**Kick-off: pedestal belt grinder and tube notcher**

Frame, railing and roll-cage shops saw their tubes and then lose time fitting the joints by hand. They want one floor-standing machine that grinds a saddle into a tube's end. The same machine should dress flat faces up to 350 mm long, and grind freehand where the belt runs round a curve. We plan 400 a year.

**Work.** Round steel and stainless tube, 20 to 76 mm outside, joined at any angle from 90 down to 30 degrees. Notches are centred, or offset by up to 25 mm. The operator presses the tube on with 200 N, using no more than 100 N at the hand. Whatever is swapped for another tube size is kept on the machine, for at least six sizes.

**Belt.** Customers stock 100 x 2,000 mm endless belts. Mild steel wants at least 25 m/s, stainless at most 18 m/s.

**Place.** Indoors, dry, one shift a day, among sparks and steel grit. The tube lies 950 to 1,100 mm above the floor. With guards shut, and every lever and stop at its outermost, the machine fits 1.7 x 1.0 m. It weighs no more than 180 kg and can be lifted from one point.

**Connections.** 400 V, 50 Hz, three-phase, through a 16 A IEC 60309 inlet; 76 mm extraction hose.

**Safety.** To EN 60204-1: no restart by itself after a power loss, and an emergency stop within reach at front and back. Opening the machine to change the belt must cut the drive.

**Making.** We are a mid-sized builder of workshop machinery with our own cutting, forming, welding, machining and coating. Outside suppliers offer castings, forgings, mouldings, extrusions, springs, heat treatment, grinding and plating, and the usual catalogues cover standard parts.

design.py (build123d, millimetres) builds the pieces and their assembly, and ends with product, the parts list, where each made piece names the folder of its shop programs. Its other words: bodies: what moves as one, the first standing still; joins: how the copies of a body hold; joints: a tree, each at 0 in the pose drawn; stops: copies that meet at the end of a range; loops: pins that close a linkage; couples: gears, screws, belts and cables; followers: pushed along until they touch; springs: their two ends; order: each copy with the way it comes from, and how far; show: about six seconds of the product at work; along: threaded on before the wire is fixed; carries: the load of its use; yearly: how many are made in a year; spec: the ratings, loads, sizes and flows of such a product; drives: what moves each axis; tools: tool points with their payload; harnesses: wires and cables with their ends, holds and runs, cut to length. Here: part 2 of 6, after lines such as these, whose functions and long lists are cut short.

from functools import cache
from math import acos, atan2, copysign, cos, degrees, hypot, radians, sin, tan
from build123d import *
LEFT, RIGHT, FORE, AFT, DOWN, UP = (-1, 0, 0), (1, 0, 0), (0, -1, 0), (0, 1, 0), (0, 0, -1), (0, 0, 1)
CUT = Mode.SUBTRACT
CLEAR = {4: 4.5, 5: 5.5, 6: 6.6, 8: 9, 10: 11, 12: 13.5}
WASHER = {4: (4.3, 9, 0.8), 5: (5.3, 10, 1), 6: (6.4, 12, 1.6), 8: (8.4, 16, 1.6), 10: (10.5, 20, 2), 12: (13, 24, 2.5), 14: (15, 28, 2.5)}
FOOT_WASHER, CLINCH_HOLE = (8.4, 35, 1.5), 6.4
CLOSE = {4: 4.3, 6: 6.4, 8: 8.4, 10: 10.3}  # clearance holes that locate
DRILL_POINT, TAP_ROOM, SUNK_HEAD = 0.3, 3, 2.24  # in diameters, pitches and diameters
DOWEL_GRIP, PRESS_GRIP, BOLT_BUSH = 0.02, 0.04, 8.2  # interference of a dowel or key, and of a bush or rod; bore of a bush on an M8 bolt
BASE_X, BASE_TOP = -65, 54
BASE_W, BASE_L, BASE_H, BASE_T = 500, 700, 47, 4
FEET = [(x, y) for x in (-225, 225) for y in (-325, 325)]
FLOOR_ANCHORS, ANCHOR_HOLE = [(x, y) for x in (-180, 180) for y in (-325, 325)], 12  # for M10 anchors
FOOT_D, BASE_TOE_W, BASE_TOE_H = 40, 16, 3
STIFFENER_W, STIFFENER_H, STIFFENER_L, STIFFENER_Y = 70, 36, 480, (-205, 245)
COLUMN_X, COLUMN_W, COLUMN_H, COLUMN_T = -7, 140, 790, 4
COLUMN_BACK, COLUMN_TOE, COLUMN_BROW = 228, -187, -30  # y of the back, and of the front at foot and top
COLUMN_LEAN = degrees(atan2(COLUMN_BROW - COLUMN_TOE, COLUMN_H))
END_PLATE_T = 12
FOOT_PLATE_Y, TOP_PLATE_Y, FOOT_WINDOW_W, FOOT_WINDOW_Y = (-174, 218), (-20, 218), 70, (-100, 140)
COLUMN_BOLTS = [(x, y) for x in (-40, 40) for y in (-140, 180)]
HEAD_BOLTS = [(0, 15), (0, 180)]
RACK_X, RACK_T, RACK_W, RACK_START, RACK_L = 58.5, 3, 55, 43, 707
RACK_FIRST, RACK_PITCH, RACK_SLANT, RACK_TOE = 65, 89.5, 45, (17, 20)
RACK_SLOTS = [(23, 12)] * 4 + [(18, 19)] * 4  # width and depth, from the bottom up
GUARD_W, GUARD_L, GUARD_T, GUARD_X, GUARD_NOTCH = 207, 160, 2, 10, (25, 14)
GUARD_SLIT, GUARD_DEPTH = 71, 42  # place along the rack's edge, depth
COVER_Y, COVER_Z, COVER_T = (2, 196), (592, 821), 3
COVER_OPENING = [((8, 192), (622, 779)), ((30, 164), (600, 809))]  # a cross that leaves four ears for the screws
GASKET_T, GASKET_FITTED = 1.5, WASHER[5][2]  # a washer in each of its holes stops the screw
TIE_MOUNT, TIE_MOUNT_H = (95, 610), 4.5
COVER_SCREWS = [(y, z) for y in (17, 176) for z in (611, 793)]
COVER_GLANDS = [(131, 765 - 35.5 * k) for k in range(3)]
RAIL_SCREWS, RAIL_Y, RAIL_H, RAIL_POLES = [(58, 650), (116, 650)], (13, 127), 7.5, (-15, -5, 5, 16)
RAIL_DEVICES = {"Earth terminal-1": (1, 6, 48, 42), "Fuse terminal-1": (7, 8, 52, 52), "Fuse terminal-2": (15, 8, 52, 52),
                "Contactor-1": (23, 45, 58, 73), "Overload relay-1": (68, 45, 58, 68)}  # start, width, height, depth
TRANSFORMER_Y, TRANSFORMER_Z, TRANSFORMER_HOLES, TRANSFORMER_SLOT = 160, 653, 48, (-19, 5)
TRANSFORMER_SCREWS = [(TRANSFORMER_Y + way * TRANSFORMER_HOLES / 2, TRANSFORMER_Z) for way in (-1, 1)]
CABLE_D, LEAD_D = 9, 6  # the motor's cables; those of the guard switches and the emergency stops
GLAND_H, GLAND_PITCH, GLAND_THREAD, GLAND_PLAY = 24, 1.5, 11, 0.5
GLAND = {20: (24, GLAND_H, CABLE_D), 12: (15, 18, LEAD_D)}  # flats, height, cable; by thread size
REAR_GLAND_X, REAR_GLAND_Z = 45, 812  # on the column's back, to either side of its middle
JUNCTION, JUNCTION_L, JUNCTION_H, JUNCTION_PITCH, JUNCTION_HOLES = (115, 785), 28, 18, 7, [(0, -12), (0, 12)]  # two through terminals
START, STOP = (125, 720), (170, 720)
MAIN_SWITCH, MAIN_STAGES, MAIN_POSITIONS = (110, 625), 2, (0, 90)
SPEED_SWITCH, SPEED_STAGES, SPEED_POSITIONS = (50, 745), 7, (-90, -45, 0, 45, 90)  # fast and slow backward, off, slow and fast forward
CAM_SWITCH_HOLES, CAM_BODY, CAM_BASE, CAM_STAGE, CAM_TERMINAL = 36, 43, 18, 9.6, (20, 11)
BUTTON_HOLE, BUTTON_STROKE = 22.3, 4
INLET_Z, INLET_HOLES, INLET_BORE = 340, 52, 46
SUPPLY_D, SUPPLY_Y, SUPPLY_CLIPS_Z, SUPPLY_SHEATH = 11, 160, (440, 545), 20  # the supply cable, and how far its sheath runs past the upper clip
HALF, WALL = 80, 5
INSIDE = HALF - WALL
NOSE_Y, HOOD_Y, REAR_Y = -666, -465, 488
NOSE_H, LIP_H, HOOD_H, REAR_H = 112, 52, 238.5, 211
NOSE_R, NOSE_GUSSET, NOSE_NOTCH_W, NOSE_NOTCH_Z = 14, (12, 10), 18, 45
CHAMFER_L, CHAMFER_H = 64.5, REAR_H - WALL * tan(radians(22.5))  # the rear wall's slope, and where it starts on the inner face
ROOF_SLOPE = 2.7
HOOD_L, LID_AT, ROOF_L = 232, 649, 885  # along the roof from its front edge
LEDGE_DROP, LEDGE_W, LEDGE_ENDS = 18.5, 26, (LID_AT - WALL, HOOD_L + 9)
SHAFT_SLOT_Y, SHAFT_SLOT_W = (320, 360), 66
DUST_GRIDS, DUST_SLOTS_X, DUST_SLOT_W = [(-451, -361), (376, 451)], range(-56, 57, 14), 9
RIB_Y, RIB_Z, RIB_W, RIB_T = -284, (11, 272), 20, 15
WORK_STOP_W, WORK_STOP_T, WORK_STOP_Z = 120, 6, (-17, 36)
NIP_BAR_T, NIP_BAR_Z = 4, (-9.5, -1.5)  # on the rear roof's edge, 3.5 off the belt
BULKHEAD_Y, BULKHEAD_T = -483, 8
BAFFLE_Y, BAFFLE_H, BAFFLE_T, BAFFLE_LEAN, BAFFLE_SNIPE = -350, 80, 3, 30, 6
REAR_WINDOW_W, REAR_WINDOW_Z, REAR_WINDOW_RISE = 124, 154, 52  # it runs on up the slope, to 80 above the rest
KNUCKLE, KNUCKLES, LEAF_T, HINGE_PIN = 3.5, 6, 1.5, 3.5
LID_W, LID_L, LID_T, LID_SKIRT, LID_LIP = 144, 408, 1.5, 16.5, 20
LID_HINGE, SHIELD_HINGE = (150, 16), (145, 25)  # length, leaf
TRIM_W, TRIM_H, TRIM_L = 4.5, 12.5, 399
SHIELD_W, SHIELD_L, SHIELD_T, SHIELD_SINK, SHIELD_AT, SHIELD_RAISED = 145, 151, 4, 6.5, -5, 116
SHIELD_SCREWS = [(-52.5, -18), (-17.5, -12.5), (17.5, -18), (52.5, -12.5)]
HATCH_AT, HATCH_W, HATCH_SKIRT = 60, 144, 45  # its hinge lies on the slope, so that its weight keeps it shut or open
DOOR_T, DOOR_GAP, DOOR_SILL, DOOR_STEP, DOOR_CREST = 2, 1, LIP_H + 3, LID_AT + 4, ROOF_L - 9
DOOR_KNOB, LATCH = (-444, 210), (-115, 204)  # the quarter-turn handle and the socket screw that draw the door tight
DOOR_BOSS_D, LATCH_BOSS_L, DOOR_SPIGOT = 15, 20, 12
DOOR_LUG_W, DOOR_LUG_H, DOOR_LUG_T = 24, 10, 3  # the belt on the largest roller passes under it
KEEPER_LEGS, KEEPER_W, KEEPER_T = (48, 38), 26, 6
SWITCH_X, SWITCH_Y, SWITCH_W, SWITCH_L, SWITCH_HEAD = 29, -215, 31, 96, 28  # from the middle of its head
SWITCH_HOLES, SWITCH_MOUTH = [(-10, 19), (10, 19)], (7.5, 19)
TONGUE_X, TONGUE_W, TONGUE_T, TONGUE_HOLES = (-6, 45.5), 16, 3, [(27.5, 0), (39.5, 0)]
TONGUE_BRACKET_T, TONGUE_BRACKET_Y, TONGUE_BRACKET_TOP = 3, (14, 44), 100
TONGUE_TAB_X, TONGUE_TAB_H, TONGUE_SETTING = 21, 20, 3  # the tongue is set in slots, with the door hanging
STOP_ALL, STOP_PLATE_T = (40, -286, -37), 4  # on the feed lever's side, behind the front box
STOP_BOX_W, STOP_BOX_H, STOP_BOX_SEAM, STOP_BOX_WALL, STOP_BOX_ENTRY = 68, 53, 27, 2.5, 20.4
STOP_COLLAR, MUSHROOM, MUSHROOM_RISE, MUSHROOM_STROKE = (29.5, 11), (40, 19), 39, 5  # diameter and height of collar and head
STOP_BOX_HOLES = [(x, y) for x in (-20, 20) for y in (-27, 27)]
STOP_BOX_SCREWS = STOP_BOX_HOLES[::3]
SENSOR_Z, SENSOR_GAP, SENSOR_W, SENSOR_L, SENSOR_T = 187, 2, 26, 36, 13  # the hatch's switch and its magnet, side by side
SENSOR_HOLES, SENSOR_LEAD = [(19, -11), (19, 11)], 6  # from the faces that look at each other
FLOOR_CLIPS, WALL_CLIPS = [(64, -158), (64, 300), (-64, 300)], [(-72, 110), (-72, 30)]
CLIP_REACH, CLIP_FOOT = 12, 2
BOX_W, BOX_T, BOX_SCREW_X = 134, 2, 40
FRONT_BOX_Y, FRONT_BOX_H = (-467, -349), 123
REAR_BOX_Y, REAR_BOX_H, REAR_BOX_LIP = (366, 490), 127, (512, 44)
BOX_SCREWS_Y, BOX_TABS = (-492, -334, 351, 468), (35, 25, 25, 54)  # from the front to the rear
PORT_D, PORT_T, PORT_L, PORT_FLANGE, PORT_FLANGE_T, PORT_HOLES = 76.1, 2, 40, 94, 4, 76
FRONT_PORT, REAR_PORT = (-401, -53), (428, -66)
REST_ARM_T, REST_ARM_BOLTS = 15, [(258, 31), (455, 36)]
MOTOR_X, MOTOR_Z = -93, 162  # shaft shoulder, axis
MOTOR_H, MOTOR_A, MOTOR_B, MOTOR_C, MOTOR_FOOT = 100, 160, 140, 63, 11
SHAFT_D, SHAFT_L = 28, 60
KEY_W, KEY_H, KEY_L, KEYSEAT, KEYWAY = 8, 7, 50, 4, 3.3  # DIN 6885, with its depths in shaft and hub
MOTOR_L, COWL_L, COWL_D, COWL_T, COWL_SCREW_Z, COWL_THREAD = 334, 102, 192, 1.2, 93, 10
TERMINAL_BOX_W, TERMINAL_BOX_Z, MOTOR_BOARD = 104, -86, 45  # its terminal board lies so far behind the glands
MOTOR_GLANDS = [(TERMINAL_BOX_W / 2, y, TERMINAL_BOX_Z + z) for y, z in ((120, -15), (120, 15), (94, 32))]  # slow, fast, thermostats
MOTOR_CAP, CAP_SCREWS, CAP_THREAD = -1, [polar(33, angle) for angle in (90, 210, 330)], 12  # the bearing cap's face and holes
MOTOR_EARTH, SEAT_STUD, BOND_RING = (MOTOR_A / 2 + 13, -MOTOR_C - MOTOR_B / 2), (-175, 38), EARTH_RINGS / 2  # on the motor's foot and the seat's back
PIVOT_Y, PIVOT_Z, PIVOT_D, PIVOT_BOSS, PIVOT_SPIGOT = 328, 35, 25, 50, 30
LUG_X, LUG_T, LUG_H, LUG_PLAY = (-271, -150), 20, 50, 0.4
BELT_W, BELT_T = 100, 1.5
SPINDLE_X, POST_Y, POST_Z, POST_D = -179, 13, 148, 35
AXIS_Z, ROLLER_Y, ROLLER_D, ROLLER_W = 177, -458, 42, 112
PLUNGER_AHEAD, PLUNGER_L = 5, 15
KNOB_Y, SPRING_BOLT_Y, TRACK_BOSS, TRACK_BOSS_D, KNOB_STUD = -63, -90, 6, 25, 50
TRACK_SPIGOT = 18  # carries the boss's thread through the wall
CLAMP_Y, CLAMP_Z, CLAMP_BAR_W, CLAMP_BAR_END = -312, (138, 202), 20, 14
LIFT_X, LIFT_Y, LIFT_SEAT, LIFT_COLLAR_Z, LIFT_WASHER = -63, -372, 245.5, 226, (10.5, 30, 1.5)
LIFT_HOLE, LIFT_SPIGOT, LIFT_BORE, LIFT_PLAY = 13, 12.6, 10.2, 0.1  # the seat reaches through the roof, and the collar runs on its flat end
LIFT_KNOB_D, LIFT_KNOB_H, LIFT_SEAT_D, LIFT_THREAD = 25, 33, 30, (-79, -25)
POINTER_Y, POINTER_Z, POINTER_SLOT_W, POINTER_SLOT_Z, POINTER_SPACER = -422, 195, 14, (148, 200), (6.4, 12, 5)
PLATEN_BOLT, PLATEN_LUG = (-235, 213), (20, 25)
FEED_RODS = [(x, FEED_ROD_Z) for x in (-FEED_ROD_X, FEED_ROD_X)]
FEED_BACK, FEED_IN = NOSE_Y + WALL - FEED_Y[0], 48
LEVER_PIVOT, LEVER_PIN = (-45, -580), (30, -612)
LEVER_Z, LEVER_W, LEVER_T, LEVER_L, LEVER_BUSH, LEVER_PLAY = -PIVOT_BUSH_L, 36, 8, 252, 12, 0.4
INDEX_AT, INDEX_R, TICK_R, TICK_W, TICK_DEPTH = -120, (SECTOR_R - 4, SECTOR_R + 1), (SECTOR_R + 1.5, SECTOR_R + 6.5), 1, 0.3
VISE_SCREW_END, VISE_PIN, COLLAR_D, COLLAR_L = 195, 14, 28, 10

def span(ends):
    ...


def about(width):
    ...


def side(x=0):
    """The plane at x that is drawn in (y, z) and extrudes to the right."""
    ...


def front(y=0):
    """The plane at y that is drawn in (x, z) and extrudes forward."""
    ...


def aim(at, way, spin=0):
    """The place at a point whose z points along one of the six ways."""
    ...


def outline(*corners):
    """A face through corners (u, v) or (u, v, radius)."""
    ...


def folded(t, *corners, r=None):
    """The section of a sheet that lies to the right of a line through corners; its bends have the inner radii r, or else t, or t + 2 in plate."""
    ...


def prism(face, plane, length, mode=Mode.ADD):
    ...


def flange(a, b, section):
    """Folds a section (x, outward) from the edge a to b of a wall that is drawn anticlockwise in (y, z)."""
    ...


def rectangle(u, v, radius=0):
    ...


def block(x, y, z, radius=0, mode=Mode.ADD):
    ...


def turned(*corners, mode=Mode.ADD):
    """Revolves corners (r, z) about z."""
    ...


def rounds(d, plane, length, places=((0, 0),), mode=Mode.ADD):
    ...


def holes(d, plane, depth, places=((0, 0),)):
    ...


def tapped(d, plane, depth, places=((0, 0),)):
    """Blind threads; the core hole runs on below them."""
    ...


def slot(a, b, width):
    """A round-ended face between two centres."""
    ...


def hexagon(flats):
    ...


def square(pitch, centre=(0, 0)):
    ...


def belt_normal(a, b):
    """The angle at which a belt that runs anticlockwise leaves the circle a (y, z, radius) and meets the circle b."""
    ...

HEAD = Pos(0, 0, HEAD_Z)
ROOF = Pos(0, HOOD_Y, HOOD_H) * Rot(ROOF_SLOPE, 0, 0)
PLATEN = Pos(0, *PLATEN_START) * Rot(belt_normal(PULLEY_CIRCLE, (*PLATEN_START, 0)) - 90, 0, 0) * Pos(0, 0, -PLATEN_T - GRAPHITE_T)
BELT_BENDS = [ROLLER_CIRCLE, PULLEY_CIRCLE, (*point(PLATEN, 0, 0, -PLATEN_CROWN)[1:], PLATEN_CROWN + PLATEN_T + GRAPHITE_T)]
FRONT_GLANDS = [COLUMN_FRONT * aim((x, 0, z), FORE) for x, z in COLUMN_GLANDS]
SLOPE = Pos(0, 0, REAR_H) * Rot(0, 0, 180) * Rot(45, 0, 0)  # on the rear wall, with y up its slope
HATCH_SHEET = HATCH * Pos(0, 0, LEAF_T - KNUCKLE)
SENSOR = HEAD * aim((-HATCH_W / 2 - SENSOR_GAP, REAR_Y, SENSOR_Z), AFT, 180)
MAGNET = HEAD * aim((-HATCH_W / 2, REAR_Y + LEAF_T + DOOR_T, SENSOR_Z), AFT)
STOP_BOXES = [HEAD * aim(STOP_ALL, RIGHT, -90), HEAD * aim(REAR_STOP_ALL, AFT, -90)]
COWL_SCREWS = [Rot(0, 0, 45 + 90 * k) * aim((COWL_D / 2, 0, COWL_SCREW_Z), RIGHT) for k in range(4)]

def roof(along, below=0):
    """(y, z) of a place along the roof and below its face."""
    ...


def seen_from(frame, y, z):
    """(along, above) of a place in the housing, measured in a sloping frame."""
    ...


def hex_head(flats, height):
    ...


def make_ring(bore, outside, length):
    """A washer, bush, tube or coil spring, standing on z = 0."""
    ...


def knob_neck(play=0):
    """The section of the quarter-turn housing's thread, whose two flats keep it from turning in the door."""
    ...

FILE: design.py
@cache
def make_hinge_leaf(length, leaf, moving):
    """Half of a butt hinge along x; the fixed leaf points to +y and carries the pin."""
    pitch, way = length / KNUCKLES, -1 if moving else 1
    with BuildPart() as half:
        rounds(2 * KNUCKLE, side(-length / 2), length)
        block(about(length), sorted((0, way * leaf)), (-KNUCKLE, LEAF_T - KNUCKLE))
        for k in range(0 if moving else 1, KNUCKLES, 2):
            start = k * pitch - length / 2
            block((start - 0.15, start + pitch + 0.15), about(2 * KNUCKLE + 1), about(2 * KNUCKLE + 1), mode=CUT)
        rounds(HINGE_PIN + 0.1 * moving, side(-length / 2), length, mode=CUT if moving else Mode.ADD)
    return half.part


@cache
def make_barrel_pin():
    with BuildPart() as half:
        turned((0, -30), (6, -30, 4), (6, 0), (3.5, 0), (3.5, 21), (2.5, 22), (0, 22))
    return half.part


@cache
def make_barrel_socket():
    with BuildPart() as half:
        turned((3.6, 0), (6, 0), (6, 30, 4), (0, 30), (0, 23), (3.6, 23))
    return half.part


@cache
def make_foot():
    with BuildPart() as foot:
        turned((0, 0), (FOOT_D / 2, 0, 2), (FOOT_D / 2, BASE_TOP - BASE_T), (0, BASE_TOP - BASE_T))
        holes(8, Plane.XY.offset(BASE_TOP - BASE_T), -13)
    return foot.part


@cache
def make_ball_plunger():
    with BuildPart() as plunger:
        rounds(6, Plane.XY, -PLUNGER_L)
        with Locations((0, 0, -0.75)):
            Sphere(1.75)
        prism(hexagon(3), Plane.XY.offset(-PLUNGER_L), 2.5, CUT)
    return plunger.part


@cache
def make_trim():
    with BuildPart() as trim:
        prism(outline((-TRIM_W / 2, 0, 1.5), (TRIM_W / 2, 0, 1.5), (TRIM_W / 2, TRIM_H), (-TRIM_W / 2, TRIM_H)), front(), TRIM_L)
        block(about(LID_T), (-TRIM_L, 0), (LEDGE_DROP - LID_SKIRT, TRIM_H), mode=CUT)
    return trim.part


def cable_entry(plane):
    """The gland that comes on a bought unit."""
    prism(hexagon(GLAND[20][0]), plane, 16)
    rounds(21, plane, GLAND_H)


def belt_loop(thickness):
    off = [belt_normal(a, b) for a, b in zip(BELT_BENDS, BELT_BENDS[1:] + BELT_BENDS[:1])]
    arcs = [[Vector(y, z) + Vector(*polar(r + thickness, off[k - 1] + share * ((off[k] - off[k - 1]) % 360))) for share in (0, 0.5, 1)] for k, (y, z, r) in enumerate(BELT_BENDS)]
    return Face(Wire([edge for k, arc in enumerate(arcs) for edge in (Edge.make_line(arcs[k - 1][2], arc[0]), Edge.make_three_point_arc(*arc))]))


def make_belt():
    with BuildPart() as belt:
        prism(belt_loop(BELT_T), side(-BELT_W / 2), BELT_W)
        prism(belt_loop(0), side(-BELT_W / 2), BELT_W, CUT)
    return belt.part


# Motor: the shaft points along z from its shoulder, the feet (IEC 100L feet) look to -y

def make_motor_case():
    back, cowl_inside = COWL_L - MOTOR_L, COWL_D / 2 - COWL_T
    with BuildPart() as case:
        turned((0, MOTOR_CAP), (40, MOTOR_CAP), (44, -16), (84, -24, 6), (84, -42), (78, -42), (78, back - 16), (0, back - 16))
        with BuildSketch(Plane.XY.offset(-42)):
            with PolarLocations(82, 36):
                Rectangle(14, 3)
        extrude(amount=back + 42)  # cooling fins
        with BuildSketch(Plane.XY.offset(back)):
            with PolarLocations(86, 4, 45):
                Rectangle(24, 12)
            Circle(cowl_inside, mode=Mode.INTERSECT)
        extrude(amount=-16)  # lugs for the cowl
        for seat in COWL_SCREWS:
            holes(4, Plane(Pos(0, 0, -MOTOR_L) * seat), -COWL_THREAD)
        ears = [polar(87, 45 + 90 * k) for k in range(4)]
        rounds(16, Plane.XY.offset(-28), -30, ears)  # ears and bolts of the end shield
        for ear in ears:
            prism(Pos(*ear) * hexagon(10), Plane.XY.offset(-28), 4)
        prism(slot((85, -195), (102, -195), 30), side(-4), 8)  # lifting lug
        holes(16, side(-4), 8, [(102, -195)])
        feet = (-MOTOR_C - MOTOR_B - 17, 19 - MOTOR_C)
        for way in (-1, 1):
            block(sorted((way * 50, way * 100)), (-MOTOR_H, MOTOR_FOOT - MOTOR_H), feet)
            block(sorted((way * 50, way * 62)), (-MOTOR_H, -50), feet)
        places = [(x, -MOTOR_C - b) for x in about(MOTOR_A) for b in (0, MOTOR_B)]
        holes(12, front(MOTOR_FOOT - MOTOR_H), MOTOR_FOOT, places)
        holes(26, front(MOTOR_FOOT - MOTOR_H), -2 * MOTOR_H, places)  # the fins leave room for a socket
        holes(5, front(MOTOR_FOOT - MOTOR_H), MOTOR_FOOT, [MOTOR_EARTH])
        prism(Pos(0, TERMINAL_BOX_Z) * rectangle(about(TERMINAL_BOX_W), about(TERMINAL_BOX_W), 8), front(142), 70)  # terminal box
        prism(Pos(0, TERMINAL_BOX_Z) * rectangle(about(TERMINAL_BOX_W + 4), about(TERMINAL_BOX_W + 4), 9), front(150), 8)
        for x, y, z in MOTOR_GLANDS:
            cable_entry(Plane(aim((x, y, z), RIGHT)))
            holes(CABLE_D, side(x + GLAND_H), -GLAND_H - 3, [(y, z)])
        block((TERMINAL_BOX_W / 2 - MOTOR_BOARD, TERMINAL_BOX_W / 2 - 3), (82, 142), [TERMINAL_BOX_Z + z for z in about(TERMINAL_BOX_W - 12)], mode=CUT)  # room for the cores
        holes(4, Plane.XY.offset(MOTOR_CAP), -CAP_THREAD, CAP_SCREWS)
        holes(32.1, Plane.XY, -MOTOR_L)
        holes(98, Plane.XY.offset(-59.5), -141)  # the rotor's room
    return case.part


def make_motor_cowl():
    r, t = COWL_D / 2, COWL_T
    with BuildPart() as cowl:
        turned((0, 0), (67, 0, 4), (r - 3, 21, 10), (r - 3, 51), (r, 55), (r, COWL_L),
               (r - t, COWL_L), (r - t, 55.4), (r - 3 - t, 51.4), (r - 3 - t, 21.6, 9), (66.6, t, 3), (0, t))
        with BuildSketch():
            with Locations(*[(9.5 * i, 9.5 * j) for i in range(-6, 7) for j in range(-6, 7) if hypot(i, j) < 6.1 and abs(i * j) != 1]):
                Rectangle(6.5, 6.5)
        extrude(amount=t, mode=CUT)  # air grille
        for seat in COWL_SCREWS:
            holes(CLEAR[4], Plane(seat), -2 * t)
    return cowl.part


def make_motor_shaft():
    with BuildPart() as shaft:
        turned((0, SHAFT_L), (SHAFT_D / 2 - 1, SHAFT_L), (SHAFT_D / 2, SHAFT_L - 1), (SHAFT_D / 2, 0), (16, 0), (16, -60),
               (48.5, -60), (48.5, -200), (16, -200), (16, -270), (22, -270), (22, -305), (0, -305))
        prism(slot(*[(0, SHAFT_L / 2 + z) for z in about(KEY_L - KEY_W + 0.2)], KEY_W - DOWEL_GRIP), side(SHAFT_D / 2), -KEYSEAT, CUT)  # keyed shaft 28
        with BuildSketch(Plane.XY.offset(-270)):
            with PolarLocations(48, 7):
                Rectangle(58, 3)
        extrude(amount=-35)  # fan
        holes(10, Plane.XY.offset(SHAFT_L), -26)
    return shaft.part


# Switchgear: z = 0 is the face of the panel or rail that carries it

@cache
def make_gland(d):
    flats, height, cable = GLAND[d]
    with BuildPart() as gland:
        prism(hexagon(flats), Plane.XY, height / 4)
        prism(hexagon(flats), Plane.XY.offset(height / 3), 0.4 * height)
        turned((0, -GLAND_THREAD), (d / 2, -GLAND_THREAD), (d / 2, height / 3), (flats / 2 - 0.5, height / 3), (flats / 2 - 0.5, height, flats / 4), (0, height))
        holes(cable, Plane.XY.offset(height), -height - GLAND_THREAD)
    return gland.part


@cache
def make_gland_nut(d):
    with BuildPart() as nut:
        hex_head(GLAND[d][0] + 2, 6)
        holes(d, Plane.XY, 6)
    return nut.part


@cache
def make_cable_clip(d, screw=4, reach=CLIP_REACH):
    centre = [(0, 1 + d / 2)]
    with BuildPart() as clip:
        rounds(d + 2, front(6), 12, centre)
        block((-reach - 6, 0), about(12), (0, CLIP_FOOT))
        holes(d, front(6), 12, centre)
        holes(CLEAR[screw], Plane.XY, CLIP_FOOT, [(-reach, 0)])
    return clip.part


@cache
def make_tie_mount():
    with BuildPart() as mount:
        block(about(19), about(19), (0, 1.5), 2)
        block(about(8), about(4), (0, TIE_MOUNT_H))
        block(about(4), about(4), (1.5, 3.3), mode=CUT)
    return mount.part


@cache
def make_button_barrel():
    with BuildPart() as barrel:
        turned((0, -18), (11, -18), (11, 0), (14.75, 0), (14.75, 9), (12.75, 11), (11.4, 11), (11.4, 1), (0, 1))
    return barrel.part


@cache
def make_button_cap():
    with BuildPart() as cap:
        turned((0, 5), (11.25, 5), (11.25, 12, 0.8), (0, 12))
    return cap.part


@cache
def make_contact_block():
    with BuildPart() as contacts:
        rounds(28, Plane.XY, -10)
        block(about(30), about(40), (-20, -10), 2)
        block(about(10), about(38), (-46, -20))
        holes(22, Plane.XY, -15)
    return contacts.part


def make_switch_plate(positions):
    with BuildPart() as plate:
        block(about(48), about(48), (0, 5), 3)
        fillet(plate.edges().group_by(Axis.Z)[-1], 1)
        holes(6.1, Plane.XY, 5)
        holes(CLEAR[4], Plane.XY, 5, square(CAM_SWITCH_HOLES))
        for angle in positions:
            prism(Rot(0, 0, -angle) * rectangle(about(TICK_W), (16, 19)), Plane.XY.offset(5), -TICK_DEPTH, CUT)
    return plate.part


def make_switch_knob(stages):
    end = -COLUMN_T - CAM_BASE - stages * CAM_STAGE + 1
    with BuildPart() as knob:
        turned((0, end), (3, end), (3, 5.1), (14.5, 5.1), (14.5, 9, 1), (0, 9))
        prism(slot((0, -13), (0, 13), 8), Plane.XY.offset(9), 16)
        fillet(knob.edges().group_by(Axis.Z)[-1], 1)
        block(about(TICK_W), (5, 15), (25 - TICK_DEPTH, 25), mode=CUT)  # pointer
    return knob.part


def cam_stage(number):
    return -CAM_BASE - (number + 0.5) * CAM_STAGE


def make_switch_body(stages):
    full, narrow, (reach, row) = about(CAM_BODY), about(CAM_BODY - 3), CAM_TERMINAL
    with BuildPart() as body:
        block(full, full, (-CAM_BASE, 0), 2)
        block(narrow, narrow, (-CAM_BASE - stages * CAM_STAGE - 2, 0), 2)
        for z in map(cam_stage, range(stages)):
            block(full, narrow, (z - 4.5, z + 4.5), 2)
            block(about(2 * reach - 4), about(2 * row), (z - 3.5, z + 3.5), mode=CUT)
            for y in (-row, row):
                block(full, (y - 4, y + 4), (z - 3.5, z + 3.5), mode=CUT)  # room for a contact and its wires
        holes(6.1, Plane.XY, -CAM_BASE - stages * CAM_STAGE)
        holes(4, Plane.XY, -12, square(CAM_SWITCH_HOLES))
    return body.part


def make_switch_terminals(stages, changeover=False):
    """Two bridges a stage, each between two terminal clamps, with a follower on the shaft."""
    reach, row = CAM_TERMINAL
    with BuildPart() as contacts:
        for z in map(cam_stage, range(stages)):
            for y in (-row, row):
                block(about(2 * reach), (y - 0.5, y + 0.5), (z - 3.5, z + 3.5))
                rounds(3, front(y), copysign(row - 3.02, y), [(0, z)])
                for x in (-reach, reach):
                    rounds(6, side(x), copysign(3, -x), [(y, z)])
            if changeover:
                block((3 - reach, 4 - reach), (-row, row), (z - 2, z + 2))  # link between the two inputs
    return contacts.part


def make_rail():
    with BuildPart() as rail:  # DIN rail 35 x 7.5
        half = [(13.5, 0), (13.5, 6.5), (17.5, 6.5), (17.5, 7.5), (12.5, 7.5), (12.5, 1)]
        prism(outline(*half, *[(-y, z) for y, z in half[::-1]]), side(), span(RAIL_Y))
        holes(CLEAR[4], Plane.XY, 1, [(y - RAIL_Y[0], 0) for y, _ in RAIL_SCREWS])
    return rail.part


@cache
def make_rail_device(width, height, depth):
    with BuildPart() as device:
        block((0, width), about(height), (-5.5, 0.7 * depth))
        block((0, width), about(0.6 * height), (0, depth))
        block((0, width), about(34), (-5.5, 0), mode=CUT)
        block((0, width), about(35.1), (-1.1, 0), mode=CUT)
        poles = RAIL_POLES if width > span(RAIL_POLES) else (0,)
        holes(min(6, width - 2), Plane.XY.offset(0.7 * depth), -4, [(width / 2 + x, y) for x in poles for y in about(0.8 * height)])  # wells of the terminal screws
    return device.part


def make_earth_bar():
    """The earth terminal's metal: a foot on the rail, with a clamp at each end."""
    _, width, height, _ = RAIL_DEVICES["Earth terminal-1"]
    with BuildPart() as bar:
        block((1, width - 1), about(height), (0, 28))
        block((1, width - 1), about(height - 8), (2, 28), mode=CUT)
    return bar.part


def make_earth_terminal():
    _, width, height, depth = RAIL_DEVICES["Earth terminal-1"]
    with BuildPart() as terminal:
        add(make_rail_device(width, height, depth))
        add(make_earth_bar(), mode=CUT)
    return terminal.part


def make_overload_relay():
    _, width, height, depth = RAIL_DEVICES["Overload relay-1"]
    with BuildPart() as relay:
        add(make_rail_device(width, height, depth))
        rounds(14, Plane.XY.offset(depth), 2, [(width / 3, 0)])  # current dial
        rounds(7, Plane.XY.offset(depth), 4, [(0.75 * width, 0)])  # reset button
    return relay.part


def make_transformer():
    with BuildPart() as transformer:
        block(about(60), about(44), (0, 1.5), 3)
        block(about(26), about(54), (1.5, 52))
        block(about(34), about(36), (12, 44), 3)
        block(about(26), about(44), (52, 66))
        holes(CLEAR[4], Plane.XY, 1.5, [(x, 0) for x in about(TRANSFORMER_HOLES)])
    return transformer.part


def make_inlet():
    with BuildPart() as inlet:  # IEC 60309, 16 A, 3P + E
        block(about(66), about(66), (0, 5), 6)
        turned((0, -22), (22, -22), (22, 5), (27, 5), (27, 44), (24.5, 44), (24.5, 7), (0, 7))
        rounds(5, Plane.XY.offset(7), 34, [polar(10.75, 90 * k) for k in range(4)])
        holes(CLEAR[4], Plane.XY, 5, square(INLET_HOLES))
    return inlet.part


def make_door_switch():
    full, neck, seam = about(SWITCH_W), about(SWITCH_W - 2), SWITCH_HEAD / 2
    with BuildPart() as switch:  # the tongue, as it leaves the head, forces the contact open
        block(full, (-seam, seam - 0.5), full, 2)
        block(neck, (0, SWITCH_HEAD), neck)
        block(full, (seam + 0.5, SWITCH_L - seam), full, 2)
        block((TONGUE_X[0] - 2, SWITCH_W), *map(about, SWITCH_MOUTH), mode=CUT)
        holes(4.3, Plane.XY.offset(full[0]), SWITCH_W, SWITCH_HOLES)
        cable_entry(Plane(aim((0, SWITCH_L - seam, 0), AFT)))
    return switch.part


def make_switch_tongue():
    with BuildPart() as tongue:
        prism(rectangle(TONGUE_X, about(TONGUE_W), 2), front(TONGUE_T / 2), TONGUE_T)
        holes(4.3, front(TONGUE_T / 2), TONGUE_T, TONGUE_HOLES)
    return tongue.part


def sensor_case():
    block((0, SENSOR_W), about(SENSOR_L), (0, SENSOR_T), 2)
    holes(CLEAR[4], Plane.XY, SENSOR_T, SENSOR_HOLES)


def make_hatch_switch():
    with BuildPart() as switch:
        sensor_case()
        rounds(LEAD_D + 2, front(-SENSOR_L / 2), 2, [(SENSOR_LEAD, SENSOR_T / 2)])  # sleeve of its lead
    return switch.part


def make_hatch_magnet():
    with BuildPart() as magnet:
        sensor_case()
    return magnet.part


def make_terminal_block():
    with BuildPart() as terminal:
        block(about(JUNCTION_L), about(2 * JUNCTION_PITCH), (0, JUNCTION_H))
        prism(slot(*JUNCTION_HOLES, 10), Plane.XY, CLIP_FOOT)
        holes(CLEAR[4], Plane.XY, CLIP_FOOT, JUNCTION_HOLES)
        holes(5, Plane.XY.offset(JUNCTION_H), -4, [(x, y) for x in about(JUNCTION_L / 2) for y in about(JUNCTION_PITCH)])  # wells of the terminal screws
    return terminal.part


@cache
def make_emergency_box():
    full, room = about(STOP_BOX_W), about(STOP_BOX_W - 2 * STOP_BOX_WALL)
    with BuildPart() as box:
        block(full, full, (0, STOP_BOX_SEAM), 5)
        block(room, room, (STOP_BOX_WALL, STOP_BOX_SEAM), 5 - STOP_BOX_WALL / 2, CUT)
        holes(CLEAR[4], Plane.XY, STOP_BOX_WALL, STOP_BOX_HOLES)
        holes(STOP_BOX_ENTRY, front(full[1]), STOP_BOX_W, [(0, STOP_BOX_SEAM / 2)])
    return box.part


@cache
def make_emergency_lid():
    full, room, top = about(STOP_BOX_W), about(STOP_BOX_W - 2 * STOP_BOX_WALL), Plane.XY.offset(STOP_BOX_H)
    with BuildPart() as lid:
        block(full, full, (STOP_BOX_SEAM, STOP_BOX_H), 5)
        fillet(lid.edges().group_by(Axis.Z)[-1], 2)
        block(room, room, (STOP_BOX_SEAM, STOP_BOX_H - STOP_BOX_WALL), 5 - STOP_BOX_WALL / 2, CUT)
        holes(22.2, top, -STOP_BOX_WALL)
        holes(6, top, -1.5, square(STOP_BOX_W - 13))  # sunk lid screws
    return lid.part


@cache
def make_emergency_collar():
    r, top, under = STOP_COLLAR[0] / 2, STOP_BOX_H + STOP_COLLAR[1], STOP_BOX_H - STOP_BOX_WALL
    with BuildPart() as collar:
        turned((0, STOP_BOX_H - 10), (11, STOP_BOX_H - 10), (11, STOP_BOX_H - 9), (14.5, STOP_BOX_H - 9), (14.5, under), (11, under), (11, STOP_BOX_H),
               (r, STOP_BOX_H), (r, top, 1.2), (0, top))
        holes(18.3, Plane.XY.offset(top), -MUSHROOM_STROKE - 1)
    return collar.part


@cache
def make_emergency_button():
    (d, height), top, foot = MUSHROOM, STOP_BOX_H + MUSHROOM_RISE, STOP_BOX_H + STOP_COLLAR[1] - 0.8
    with BuildPart() as button:
        turned((0, foot), (9, foot), (9, top - height), (d / 2, top - height, 1.5), (d / 2, top, height / 2), (0, top))
        with BuildSketch(Plane.XY.offset(top)):  # arrows that show the way to release it
            for angle in (0, 120, 240):
                SlotArc(CenterArc((0, 0), 0.19 * d, angle, 60), 0.035 * d)
                with Locations(Location((*polar(0.19 * d, angle), 0), (0, 0, angle + 30))):
                    RegularPolygon(0.07 * d, 3)
        extrude(amount=-0.7, mode=CUT)
    return button.part


def snap_neck():
    """The neck and barb that snap into an entry of the emergency stop's box."""
    r, wall = STOP_BOX_ENTRY / 2, STOP_BOX_WALL
    turned((0, 0), (r, 0), (r, -wall), (r + 0.5, -wall), (r - 0.5, -wall - 3), (0, -wall - 3))


@cache
def make_emergency_gland():
    flats, height, _ = GLAND[20]
    with BuildPart() as gland:
        cable_entry(Plane.XY)
        snap_neck()
        holes(LEAD_D, Plane.XY, height)
        holes(flats / 2, Plane.XY.offset(height / 2), -height)
    return gland.part


@cache
def make_emergency_plug():
    with BuildPart() as plug:
        rounds(GLAND[20][0], Plane.XY, 1.5)
        snap_neck()
    return plug.part


# Stand

def make_base():
    bend, t, gap = 2 * BASE_T, BASE_T, BASE_T + 0.5
    with BuildPart() as base:
        for plane, across, along, short in ((front, BASE_W, BASE_L, 0), (side, BASE_L, BASE_W, gap)):
            start = plane(0).offset(bend - along / 2)
            prism(folded(t, (-across / 2, -BASE_H), (-across / 2, 0), (across / 2, 0), (across / 2, -BASE_H)), start, along - 2 * bend)
            for edge in (-across / 2, across / 2 - t):  # the skirts run on into the welded corners, below a relief
                prism(rectangle((edge, edge + t), (-BASE_H, -bend)), plane(0).offset(short - along / 2), along - 2 * short)
        for way in (-1, 1):  # toes at the corners
            x, inner, sole = way * (BASE_W / 2 - gap), way * (BASE_W / 2 - gap - BASE_TOE_W), -BASE_H - BASE_TOE_H
            for y in (t - BASE_L / 2, BASE_L / 2):
                prism(outline((x, -BASE_H), (x, sole, 2), (inner, sole, 2), (inner - way * BASE_TOE_H, -BASE_H)), front(y), t)
        holes(CLEAR[8], Plane.XY, -t, FEET)
        holes(ANCHOR_HOLE, Plane.XY, -t, FLOOR_ANCHORS)
        holes(CLEAR[10], Plane.XY, -t, [(COLUMN_X - BASE_X + x, y) for x, y in COLUMN_BOLTS])
    return base.part


@cache
def make_stiffener():
    a, b = about(STIFFENER_W)
    with BuildPart() as channel:
        prism(folded(BASE_T, (a, -STIFFENER_H), (a, 0), (b, 0), (b, -STIFFENER_H)), side(-STIFFENER_L / 2), STIFFENER_L)
    return channel.part


def column_half():
    bend, x = 2 * COLUMN_T, -COLUMN_W / 2
    inset, (dy, dz) = bend / cos(radians(COLUMN_LEAN)), polar(bend, -COLUMN_LEAN)
    toe, heel, nape = (COLUMN_TOE + inset, 0), (COLUMN_BACK - bend, 0), (COLUMN_BACK - bend, COLUMN_H)
    prism(outline(toe, heel, nape, (COLUMN_BROW + inset, COLUMN_H)), side(x), COLUMN_T)
    for a, b in ((heel, nape), ((COLUMN_BROW + dy, COLUMN_H + dz), toe)):
        flange(a, b, folded(COLUMN_T, (x, 0), (x, bend), (0, bend)))
    holes(INLET_BORE, front(COLUMN_BACK), COLUMN_T, [(0, INLET_Z - BASE_TOP)])
    holes(4, front(COLUMN_BACK), COLUMN_T, square(INLET_HOLES, (0, INLET_Z - BASE_TOP))[:2])
    holes(12 + GLAND_PLAY, front(COLUMN_BACK), COLUMN_T, [(-REAR_GLAND_X, REAR_GLAND_Z - BASE_TOP)])


def cover_opening(wall, depth):
    for y, z in COVER_OPENING:
        prism(rectangle(y, z, 3), wall, depth, CUT)


def make_column_left():
    wall = Plane((-COLUMN_W / 2, 0, -BASE_TOP), x_dir=AFT, z_dir=RIGHT)
    with BuildPart() as half:
        column_half()
        cover_opening(wall, COLUMN_T)
        holes(CLINCH_HOLE, wall, COLUMN_T, COVER_SCREWS)
    return half.part


def make_column_right():
    wall = Plane((COLUMN_W / 2, 0, -BASE_TOP), x_dir=AFT, z_dir=RIGHT)
    with BuildPart() as half:
        column_half()
        mirror(about=Plane.YZ, mode=Mode.REPLACE)
        for seat in FRONT_GLANDS:
            holes(12 + GLAND_PLAY, Plane(Pos(-COLUMN_X, 0, -BASE_TOP) * seat), -COLUMN_T)
        holes(CLEAR[4], wall, -COLUMN_T, [(SUPPLY_Y - CLIP_REACH, z) for z in SUPPLY_CLIPS_Z])
        holes(4, wall, -COLUMN_T, [(JUNCTION[0] + y, JUNCTION[1] + z) for y, z in JUNCTION_HOLES])
        holes(BUTTON_HOLE, wall, -COLUMN_T, [START, STOP])  # 22 hole
        for place in (MAIN_SWITCH, SPEED_SWITCH):
            holes(10, wall, -COLUMN_T, [place])
            holes(CLEAR[4], wall, -COLUMN_T, square(CAM_SWITCH_HOLES, place))
    return half.part


def make_foot_plate():
    with BuildPart() as plate:
        block(about(COLUMN_W - 2 * COLUMN_T), FOOT_PLATE_Y, (0, END_PLATE_T))
        block(about(FOOT_WINDOW_W), FOOT_WINDOW_Y, (0, END_PLATE_T), 20, CUT)
        holes(10, Plane.XY, END_PLATE_T, COLUMN_BOLTS)
    return plate.part


def make_top_plate():
    with BuildPart() as plate:
        block(about(COLUMN_W - 2 * COLUMN_T), TOP_PLATE_Y, (0, END_PLATE_T))
        holes(12, Plane.XY, END_PLATE_T, HEAD_BOLTS)
    return plate.part


@cache
def make_rack():
    plane = side(-RACK_T / 2)
    with BuildPart() as rack:
        prism(outline((0, 0), (0, RACK_L), (-RACK_W, RACK_L, 2), (-RACK_W, RACK_TOE[1]), (RACK_TOE[0] - RACK_W, 0)), plane, RACK_T)
        for k, (width, depth) in enumerate(RACK_SLOTS):
            mouth = RACK_FIRST + k * RACK_PITCH - width * cos(radians(RACK_SLANT))
            prism(slot((depth - RACK_W, mouth - depth), (-RACK_W - width, mouth + width), width), plane, RACK_T, CUT)
        prism(Pos(-RACK_W, GUARD_SLIT) * Rot(0, 0, RACK_SLANT) * rectangle((-GUARD_T / 2, GUARD_T / 2 + 0.6), about(2 * GUARD_DEPTH)), plane, RACK_T, CUT)
    return rack.part


def make_guard_plate():
    (a, b), (wide, high) = about(GUARD_W), GUARD_NOTCH
    with BuildPart() as plate:
        prism(outline((a + wide, 0), (b, 0, 2), (b, GUARD_L, 1), (a, GUARD_L, 1), (a, high, 1), (a + wide, high)), front(GUARD_T / 2), GUARD_T)
    return plate.part


def make_electrical_cover():
    with BuildPart() as cover:
        prism(rectangle(COVER_Y, COVER_Z, 2), side(), COVER_T)
        holes(CLEAR[5], side(), COVER_T, COVER_SCREWS)
        holes(CLEAR[4], side(), COVER_T, RAIL_SCREWS)
        holes(20 + GLAND_PLAY, side(), COVER_T, COVER_GLANDS)
        for y, z in TRANSFORMER_SCREWS:
            prism(slot(*[(y, z + end) for end in TRANSFORMER_SLOT], CLEAR[4]), side(), COVER_T, CUT)
    return cover.part


def make_cover_gasket():
    with BuildPart() as gasket:
        prism(rectangle(COVER_Y, COVER_Z, 2), side(), GASKET_T)
        cover_opening(side(), GASKET_T)
        holes(WASHER[5][1], side(), GASKET_T, COVER_SCREWS)
    return gasket.part

# Housing

def make_housing():
    bend, back, wall = 2 * WALL, REAR_Y - WALL, side(-HALF)
    low, crest = bend + LEDGE_DROP, roof(ROOF_L, 2 * WALL)
    with BuildPart() as housing:
        prism(outline((NOSE_Y, bend), (back, bend), (back, CHAMFER_H, WALL), (back + CHAMFER_H - crest[1], crest[1]), crest,
                      roof(LID_AT, bend), roof(LID_AT, low), roof(HOOD_L, low), roof(HOOD_L, bend), roof(0, bend),
                      (HOOD_Y, NOSE_H + NOSE_GUSSET[1]), (HOOD_Y - NOSE_GUSSET[0], NOSE_H), (NOSE_Y, NOSE_H, NOSE_R)), wall, WALL)
        flange((NOSE_Y, bend), (back, bend), folded(WALL, (-HALF, 0), (-HALF, bend), (HALF, bend), (HALF, bend - LIP_H)))  # floor and lip
        for a, b, below, reach in ((ROOF_L, LID_AT, bend, HALF - DOOR_T - 0.5), (*LEDGE_ENDS, low, LEDGE_W - HALF), (HOOD_L, 0, bend, HALF - DOOR_T - 0.5)):
            flange(roof(a, below), roof(b, below), folded(WALL, (-HALF, 0), (-HALF, bend), (reach, bend)))  # rear roof, ledge, hood
        prism(slot(*[(y, MOTOR_Z) for y in SHAFT_SLOT_Y], SHAFT_SLOT_W), wall, WALL, CUT)
        prism(slot(*[(POINTER_Y, z) for z in POINTER_SLOT_Z], POINTER_SLOT_W), wall, WALL, CUT)
        holes(PIVOT_SPIGOT + 0.2, wall, WALL, [(PIVOT_Y, PIVOT_Z)])
        holes(CLEAR[12], wall, WALL, [(POST_Y, POST_Z)])
        holes(CLEAR[10], wall, WALL, [PLATEN_BOLT])
        holes(TRACK_SPIGOT + 0.2, wall, WALL, [(KNOB_Y, AXIS_Z)])
        holes(CLOSE[10], wall, WALL, [(CLAMP_Y, z) for z in CLAMP_Z])
        holes(CLEAR[8], wall, WALL, [(SPRING_BOLT_Y, AXIS_Z), *REST_ARM_BOLTS])
        extrude([slot((x, a), (x, b), DUST_SLOT_W) for a, b in DUST_GRIDS for x in DUST_SLOTS_X], WALL, UP, mode=CUT)  # grit passes, a finger doesn't
        prism(slot(*[(LEVER_PIN[0], LEVER_PIN[1] + y) for y in (FEED_BACK - 2, FEED_IN + 2)], LEVER_BUSH + 2), Plane.XY, WALL, CUT)
        holes(CLOSE[8], Plane.XY, WALL, [LEVER_PIVOT])
        holes(4, Plane.XY, WALL, [(x - copysign(CLIP_REACH, x), y) for x, y in FLOOR_CLIPS] + [(SWITCH_X + x, SWITCH_Y + y) for x, y in SWITCH_HOLES])
        holes(CLEAR[12], Plane.XY, WALL, [(COLUMN_X + x, y) for x, y in HEAD_BOLTS])
        for y in BOX_SCREWS_Y:
            holes(CLEAR[5] if y == BOX_SCREWS_Y[-1] else 5, Plane.XY, WALL, [(x, y) for x in (-BOX_SCREW_X, BOX_SCREW_X)])
        holes(LIFT_HOLE, Plane(ROOF), -WALL, [(LIFT_X, seen_from(ROOF, LIFT_Y, LIFT_SEAT - WALL)[0])])
    return housing.part


def cross_wall(height, thickness):
    prism(outline((-INSIDE, WALL, WALL), (INSIDE, WALL, WALL), (INSIDE, height), (-INSIDE, height)), front(thickness), thickness)
    holes(CLOSE[8], front(thickness), thickness, FEED_RODS)


def make_nose_plate():
    with BuildPart() as plate:
        cross_wall(LIP_H + 1, WALL)
        prism(slot((0, NOSE_NOTCH_Z), (0, NOSE_H), NOSE_NOTCH_W), front(WALL), WALL, CUT)
    return plate.part


def make_bulkhead():
    with BuildPart() as plate:
        cross_wall(NOSE_H, BULKHEAD_T)
    return plate.part


def make_baffle():
    half = [(INSIDE - BAFFLE_SNIPE, 0), (INSIDE, BAFFLE_SNIPE), (INSIDE, BAFFLE_H, 3)]
    with BuildPart() as baffle:  # turns the sparks into the front box
        prism(outline(*half, *[(-x, z, *r) for x, z, *r in half[::-1]]), front(), BAFFLE_T)
    return baffle.part


def make_rear_wall():
    local, tip = (HEAD * Pos(0, REAR_Y, 0)).inverse(), -HATCH_W / 2 - SENSOR_GAP - SENSOR_W
    low, high = (SENSOR_Z + z for z in about(SENSOR_L))
    with BuildPart() as wall:
        prism(folded(WALL, (-CHAMFER_L, REAR_H + CHAMFER_L), (0, REAR_H), (0, 0)), side(-HALF), 2 * HALF)
        prism(rectangle(about(REAR_WINDOW_W), (REAR_WINDOW_Z, REAR_H + 2 * WALL), 5), front(), 2 * WALL, CUT)
        prism(rectangle(about(REAR_WINDOW_W), (-2 * WALL, REAR_WINDOW_RISE), 5), Plane(SLOPE), -2 * WALL, CUT)
        prism(outline((-HALF, low), (-HALF, high), (tip, high, 2), (tip, low, 2)), front(), WALL)  # ear for the hatch's switch
        holes(4, Plane(local * SENSOR), -WALL, SENSOR_HOLES)
        holes(4, Plane(local * STOP_BOXES[1]), -WALL, STOP_BOX_SCREWS)
        holes(4, front(), WALL, [(x + CLIP_REACH, z) for x, z in WALL_CLIPS])
    return wall.part


def make_rib():
    with BuildPart() as rib:
        block((-RIB_T, 0), (0, RIB_W), (0, span(RIB_Z)))
    return rib.part


def make_work_stop():
    with BuildPart() as stop:
        prism(rectangle(about(WORK_STOP_W), WORK_STOP_Z, 2), front(WORK_STOP_T), WORK_STOP_T)
        prism(rectangle(about(LID_W), (WORK_STOP_Z[0], 0), 2), front(WORK_STOP_T), WORK_STOP_T)  # closes the lid's front end
    return stop.part


def make_nip_bar():
    with BuildPart() as bar:  # stops work and fingers at the platen's rear end when the belt runs backward
        prism(rectangle(about(WORK_STOP_W), NIP_BAR_Z, 2), front(), NIP_BAR_T)
    return bar.part


def make_hinge_shaft():
    shoulder, end, r = -HALF - LUG_X[1] - LUG_T - LUG_PLAY, -HALF - LUG_X[0] + LUG_PLAY, PIVOT_D / 2 - 0.03
    with BuildPart() as shaft:
        turned((0, -WALL), (PIVOT_SPIGOT / 2 - 1, -WALL), (PIVOT_SPIGOT / 2, 1 - WALL), (PIVOT_SPIGOT / 2, 0), (PIVOT_BOSS / 2, 0), (PIVOT_BOSS / 2, shoulder - 1),
               (PIVOT_BOSS / 2 - 1, shoulder), (r, shoulder), (r, end - 2), (r - 1, end), (0, end))
        tapped(10, Plane.XY.offset(end), -20)
    return shaft.part


def make_tracking_boss():
    with BuildPart() as boss:
        rounds(TRACK_BOSS_D, Plane.XY, TRACK_BOSS)
        rounds(TRACK_SPIGOT, Plane.XY, -WALL)
        holes(10, Plane.XY.offset(-WALL), WALL + TRACK_BOSS)
    return boss.part


def make_height_seat():
    bore, spigot, r = LIFT_BORE / 2, LIFT_SPIGOT / 2, LIFT_SEAT_D / 2
    shoulder, end = HOOD_H + (LIFT_Y + r - HOOD_Y) * tan(radians(ROOF_SLOPE)) - LIFT_SEAT, LIFT_COLLAR_Z + COLLAR_L + LIFT_PLAY - LIFT_SEAT
    with BuildPart() as seat:  # stands upright; its weld fills the wedge over the sloping roof
        turned((bore, end), (spigot, end), (spigot, shoulder), (r, shoulder), (r, 0), (bore, 0))
    return seat.part


def make_emergency_plate():
    a, b = about(STOP_BOX_W)
    with BuildPart() as plate:
        prism(outline((b, a, 5), (b, b, 5), (STOP_ALL[2], b), (STOP_ALL[2], a)), Plane.XY, STOP_PLATE_T)
        holes(4, Plane.XY, STOP_PLATE_T, STOP_BOX_SCREWS)
    return plate.part


# Guards

def make_door():
    back, low = REAR_Y - WALL - DOOR_GAP, LEDGE_DROP + 0.5 + 2 * DOOR_T
    with BuildPart() as door:
        prism(outline((HOOD_Y, DOOR_SILL, 2), (back, DOOR_SILL, 2), (back, CHAMFER_H - DOOR_GAP), roof(DOOR_CREST),
                      roof(DOOR_STEP), roof(DOOR_STEP, low), roof(HOOD_L, low), roof(HOOD_L), (*roof(0), 2)), side(), DOOR_T)
        flange(*[roof(end, low) for end in LEDGE_ENDS], folded(DOOR_T, (0, 0), (0, DOOR_T), (DOOR_T - LEDGE_W, DOOR_T)))
        holes(DOOR_SPIGOT + 0.2, side(), DOOR_T, [LATCH])
        prism(Pos(*DOOR_KNOB) * Rot(0, 0, 90) * knob_neck(0.2), side(), DOOR_T, CUT)
    return door.part


def make_latch_boss():
    inner, bore, r = 0.1 - DOOR_T, CLEAR[8] / 2, DOOR_BOSS_D / 2
    with BuildPart() as boss:
        turned((bore, inner), (DOOR_SPIGOT / 2, inner), (DOOR_SPIGOT / 2, 0), (r, 0), (r, LATCH_BOSS_L), (bore, LATCH_BOSS_L))
    return boss.part


def make_door_lug():
    (a, b), low = about(DOOR_LUG_W), -WALL - DOOR_LUG_H
    with BuildPart() as lug:  # the handle's pawl turns behind it
        prism(outline((a, -WALL), (a, low, 3), (b, low, 3), (b, -WALL)), side(-DOOR_LUG_T), DOOR_LUG_T)
    return lug.part


def make_keeper():
    with BuildPart() as keeper:
        prism(folded(KEEPER_T, (-KEEPER_LEGS[0], 0), (0, 0), (0, -KEEPER_LEGS[1])), front(KEEPER_W / 2), KEEPER_W)
        holes(8, side(-KEEPER_T), KEEPER_T, [(0, seen_from(PLATEN, *LATCH)[1])])
    return keeper.part


def make_tongue_bracket():
    t, face, (near, far) = TONGUE_BRACKET_T, HALF - SWITCH_X, TONGUE_BRACKET_Y
    with BuildPart() as bracket:  # it also stops the door's lower edge against the lip
        prism(folded(t, (face + t, far), (face + t, TONGUE_T / 2), (TONGUE_TAB_X, TONGUE_T / 2)), Plane.XY.offset(-TONGUE_TAB_H / 2), TONGUE_TAB_H)
        prism(outline((near, 0), (far, 0), (far, TONGUE_BRACKET_TOP, 4), (near, TONGUE_BRACKET_TOP, 4)), side(face), t)
        for x, _ in TONGUE_HOLES:
            prism(slot(*[(x, z) for z in about(TONGUE_SETTING)], CLEAR[4]), front(TONGUE_T / 2), -t, CUT)
    return bracket.part


def make_lid():
    (a, b), rear = about(LID_W), -KNUCKLE - 1
    with BuildPart() as lid:
        prism(folded(LID_T, (a, -LID_SKIRT), (a, 0), (b, 0), (b, -LID_SKIRT)), front(rear), TRIM_L)
        prism(folded(LID_T, (-LID_L, LID_LIP), (-LID_L, 0), (rear, 0)), side(a + 2 * LID_T), LID_W - 4 * LID_T)
    return lid.part


def make_shield():
    with BuildPart() as shield:
        block(about(SHIELD_W), (-SHIELD_L, -KNUCKLE - 1), (0, SHIELD_T), 2)
        with Locations(*[aim((x, y, 0), DOWN) for x, y in SHIELD_SCREWS]):
            CounterSinkHole(CLEAR[4] / 2, SHIELD_SINK / 2, SHIELD_T, 90)  # takes what the heads stand through the hinge's leaf
    return shield.part


def make_shield_leaf():
    with BuildPart() as leaf:
        add(make_hinge_leaf(*SHIELD_HINGE, True))
        with Locations(*[aim((x, y, -KNUCKLE), DOWN) for x, y in SHIELD_SCREWS]):
            CounterSinkHole(CLEAR[4] / 2, SUNK_HEAD * 4 / 2, KNUCKLE, 90)
    return leaf.part


def make_hatch():
    knee, (y, z) = -HATCH_AT - LEAF_T * tan(radians(22.5)), polar(-HATCH_SKIRT, 45)
    with BuildPart() as hatch:
        prism(folded(DOOR_T, (-KNUCKLE - 1, 0), (knee, 0), (knee + y, z)), side(-HATCH_W / 2), HATCH_W)
        holes(CLEAR[4], Plane(HATCH_SHEET.inverse() * MAGNET), -DOOR_T, SENSOR_HOLES)
    return hatch.part


# Dust boxes and rear rest

def make_front_box():
    length, t = span(FRONT_BOX_Y), BOX_T
    with BuildPart() as box:
        prism(folded(t, (length + BOX_TABS[1], -t), (length, -t), (length, -FRONT_BOX_H), (0, -FRONT_BOX_H), (0, -t), (-BOX_TABS[0], -t)), side(t - BOX_W / 2), BOX_W - 2 * t)
        holes(CLEAR[5], Plane.XY, -t, [(x, y - FRONT_BOX_Y[0]) for x in (-BOX_SCREW_X, BOX_SCREW_X) for y in BOX_SCREWS_Y[:2]])
    return box.part


def make_rear_box():
    length, lip, step, t = span(REAR_BOX_Y), REAR_BOX_LIP[0] - REAR_BOX_Y[0], -REAR_BOX_LIP[1], BOX_T
    with BuildPart() as box:
        prism(folded(t, (lip - BOX_TABS[3], 0), (lip, 0), (lip, step), (length, step), (length, -REAR_BOX_H), (0, -REAR_BOX_H), (0, -t), (-BOX_TABS[2], -t)), side(t - BOX_W / 2), BOX_W - 2 * t)
        for d, y in zip((CLEAR[5], CLINCH_HOLE), BOX_SCREWS_Y[2:]):
            holes(d, Plane.XY, -t, [(x, y - REAR_BOX_Y[0]) for x in (-BOX_SCREW_X, BOX_SCREW_X)])
    return box.part


def port_holes(port, box_y):
    centre = (port[0] - box_y[0], port[1])
    holes(PORT_D - 2 * PORT_T, side(), BOX_T, [centre])
    holes(CLINCH_HOLE, side(), BOX_T, square(PORT_HOLES, centre))


def make_front_box_side(port=False):
    length = span(FRONT_BOX_Y)
    with BuildPart() as plate:
        prism(outline((0, 0), (0, -FRONT_BOX_H, 2 * BOX_T), (length, -FRONT_BOX_H, 2 * BOX_T), (length, 0)), side(), BOX_T)
        if port:
            port_holes(FRONT_PORT, FRONT_BOX_Y)
    return plate.part


def make_front_port_side():
    return make_front_box_side(port=True)


def make_rear_box_side(port=False):
    length, lip, step, r = span(REAR_BOX_Y), REAR_BOX_LIP[0] - REAR_BOX_Y[0], -REAR_BOX_LIP[1], 2 * BOX_T
    with BuildPart() as plate:
        prism(outline((0, 0), (0, -REAR_BOX_H, r), (length, -REAR_BOX_H, r), (length, step, BOX_T), (lip, step, r), (lip, 0, r)), side(), BOX_T)
        if port:
            port_holes(REAR_PORT, REAR_BOX_Y)
    return plate.part


def make_rear_port_side():
    return make_rear_box_side(port=True)


@cache
def make_port_flange():
    with BuildPart() as plate:
        block(about(PORT_FLANGE), about(PORT_FLANGE), (0, PORT_FLANGE_T), 6)
        holes(PORT_D - 2 * PORT_T, Plane.XY, PORT_FLANGE_T)
        holes(CLEAR[5], Plane.XY, PORT_FLANGE_T, square(PORT_HOLES))
    return plate.part


def make_port_tube():
    return make_ring(PORT_D - 2 * PORT_T, PORT_D, PORT_L)  # takes a 76 mm hose
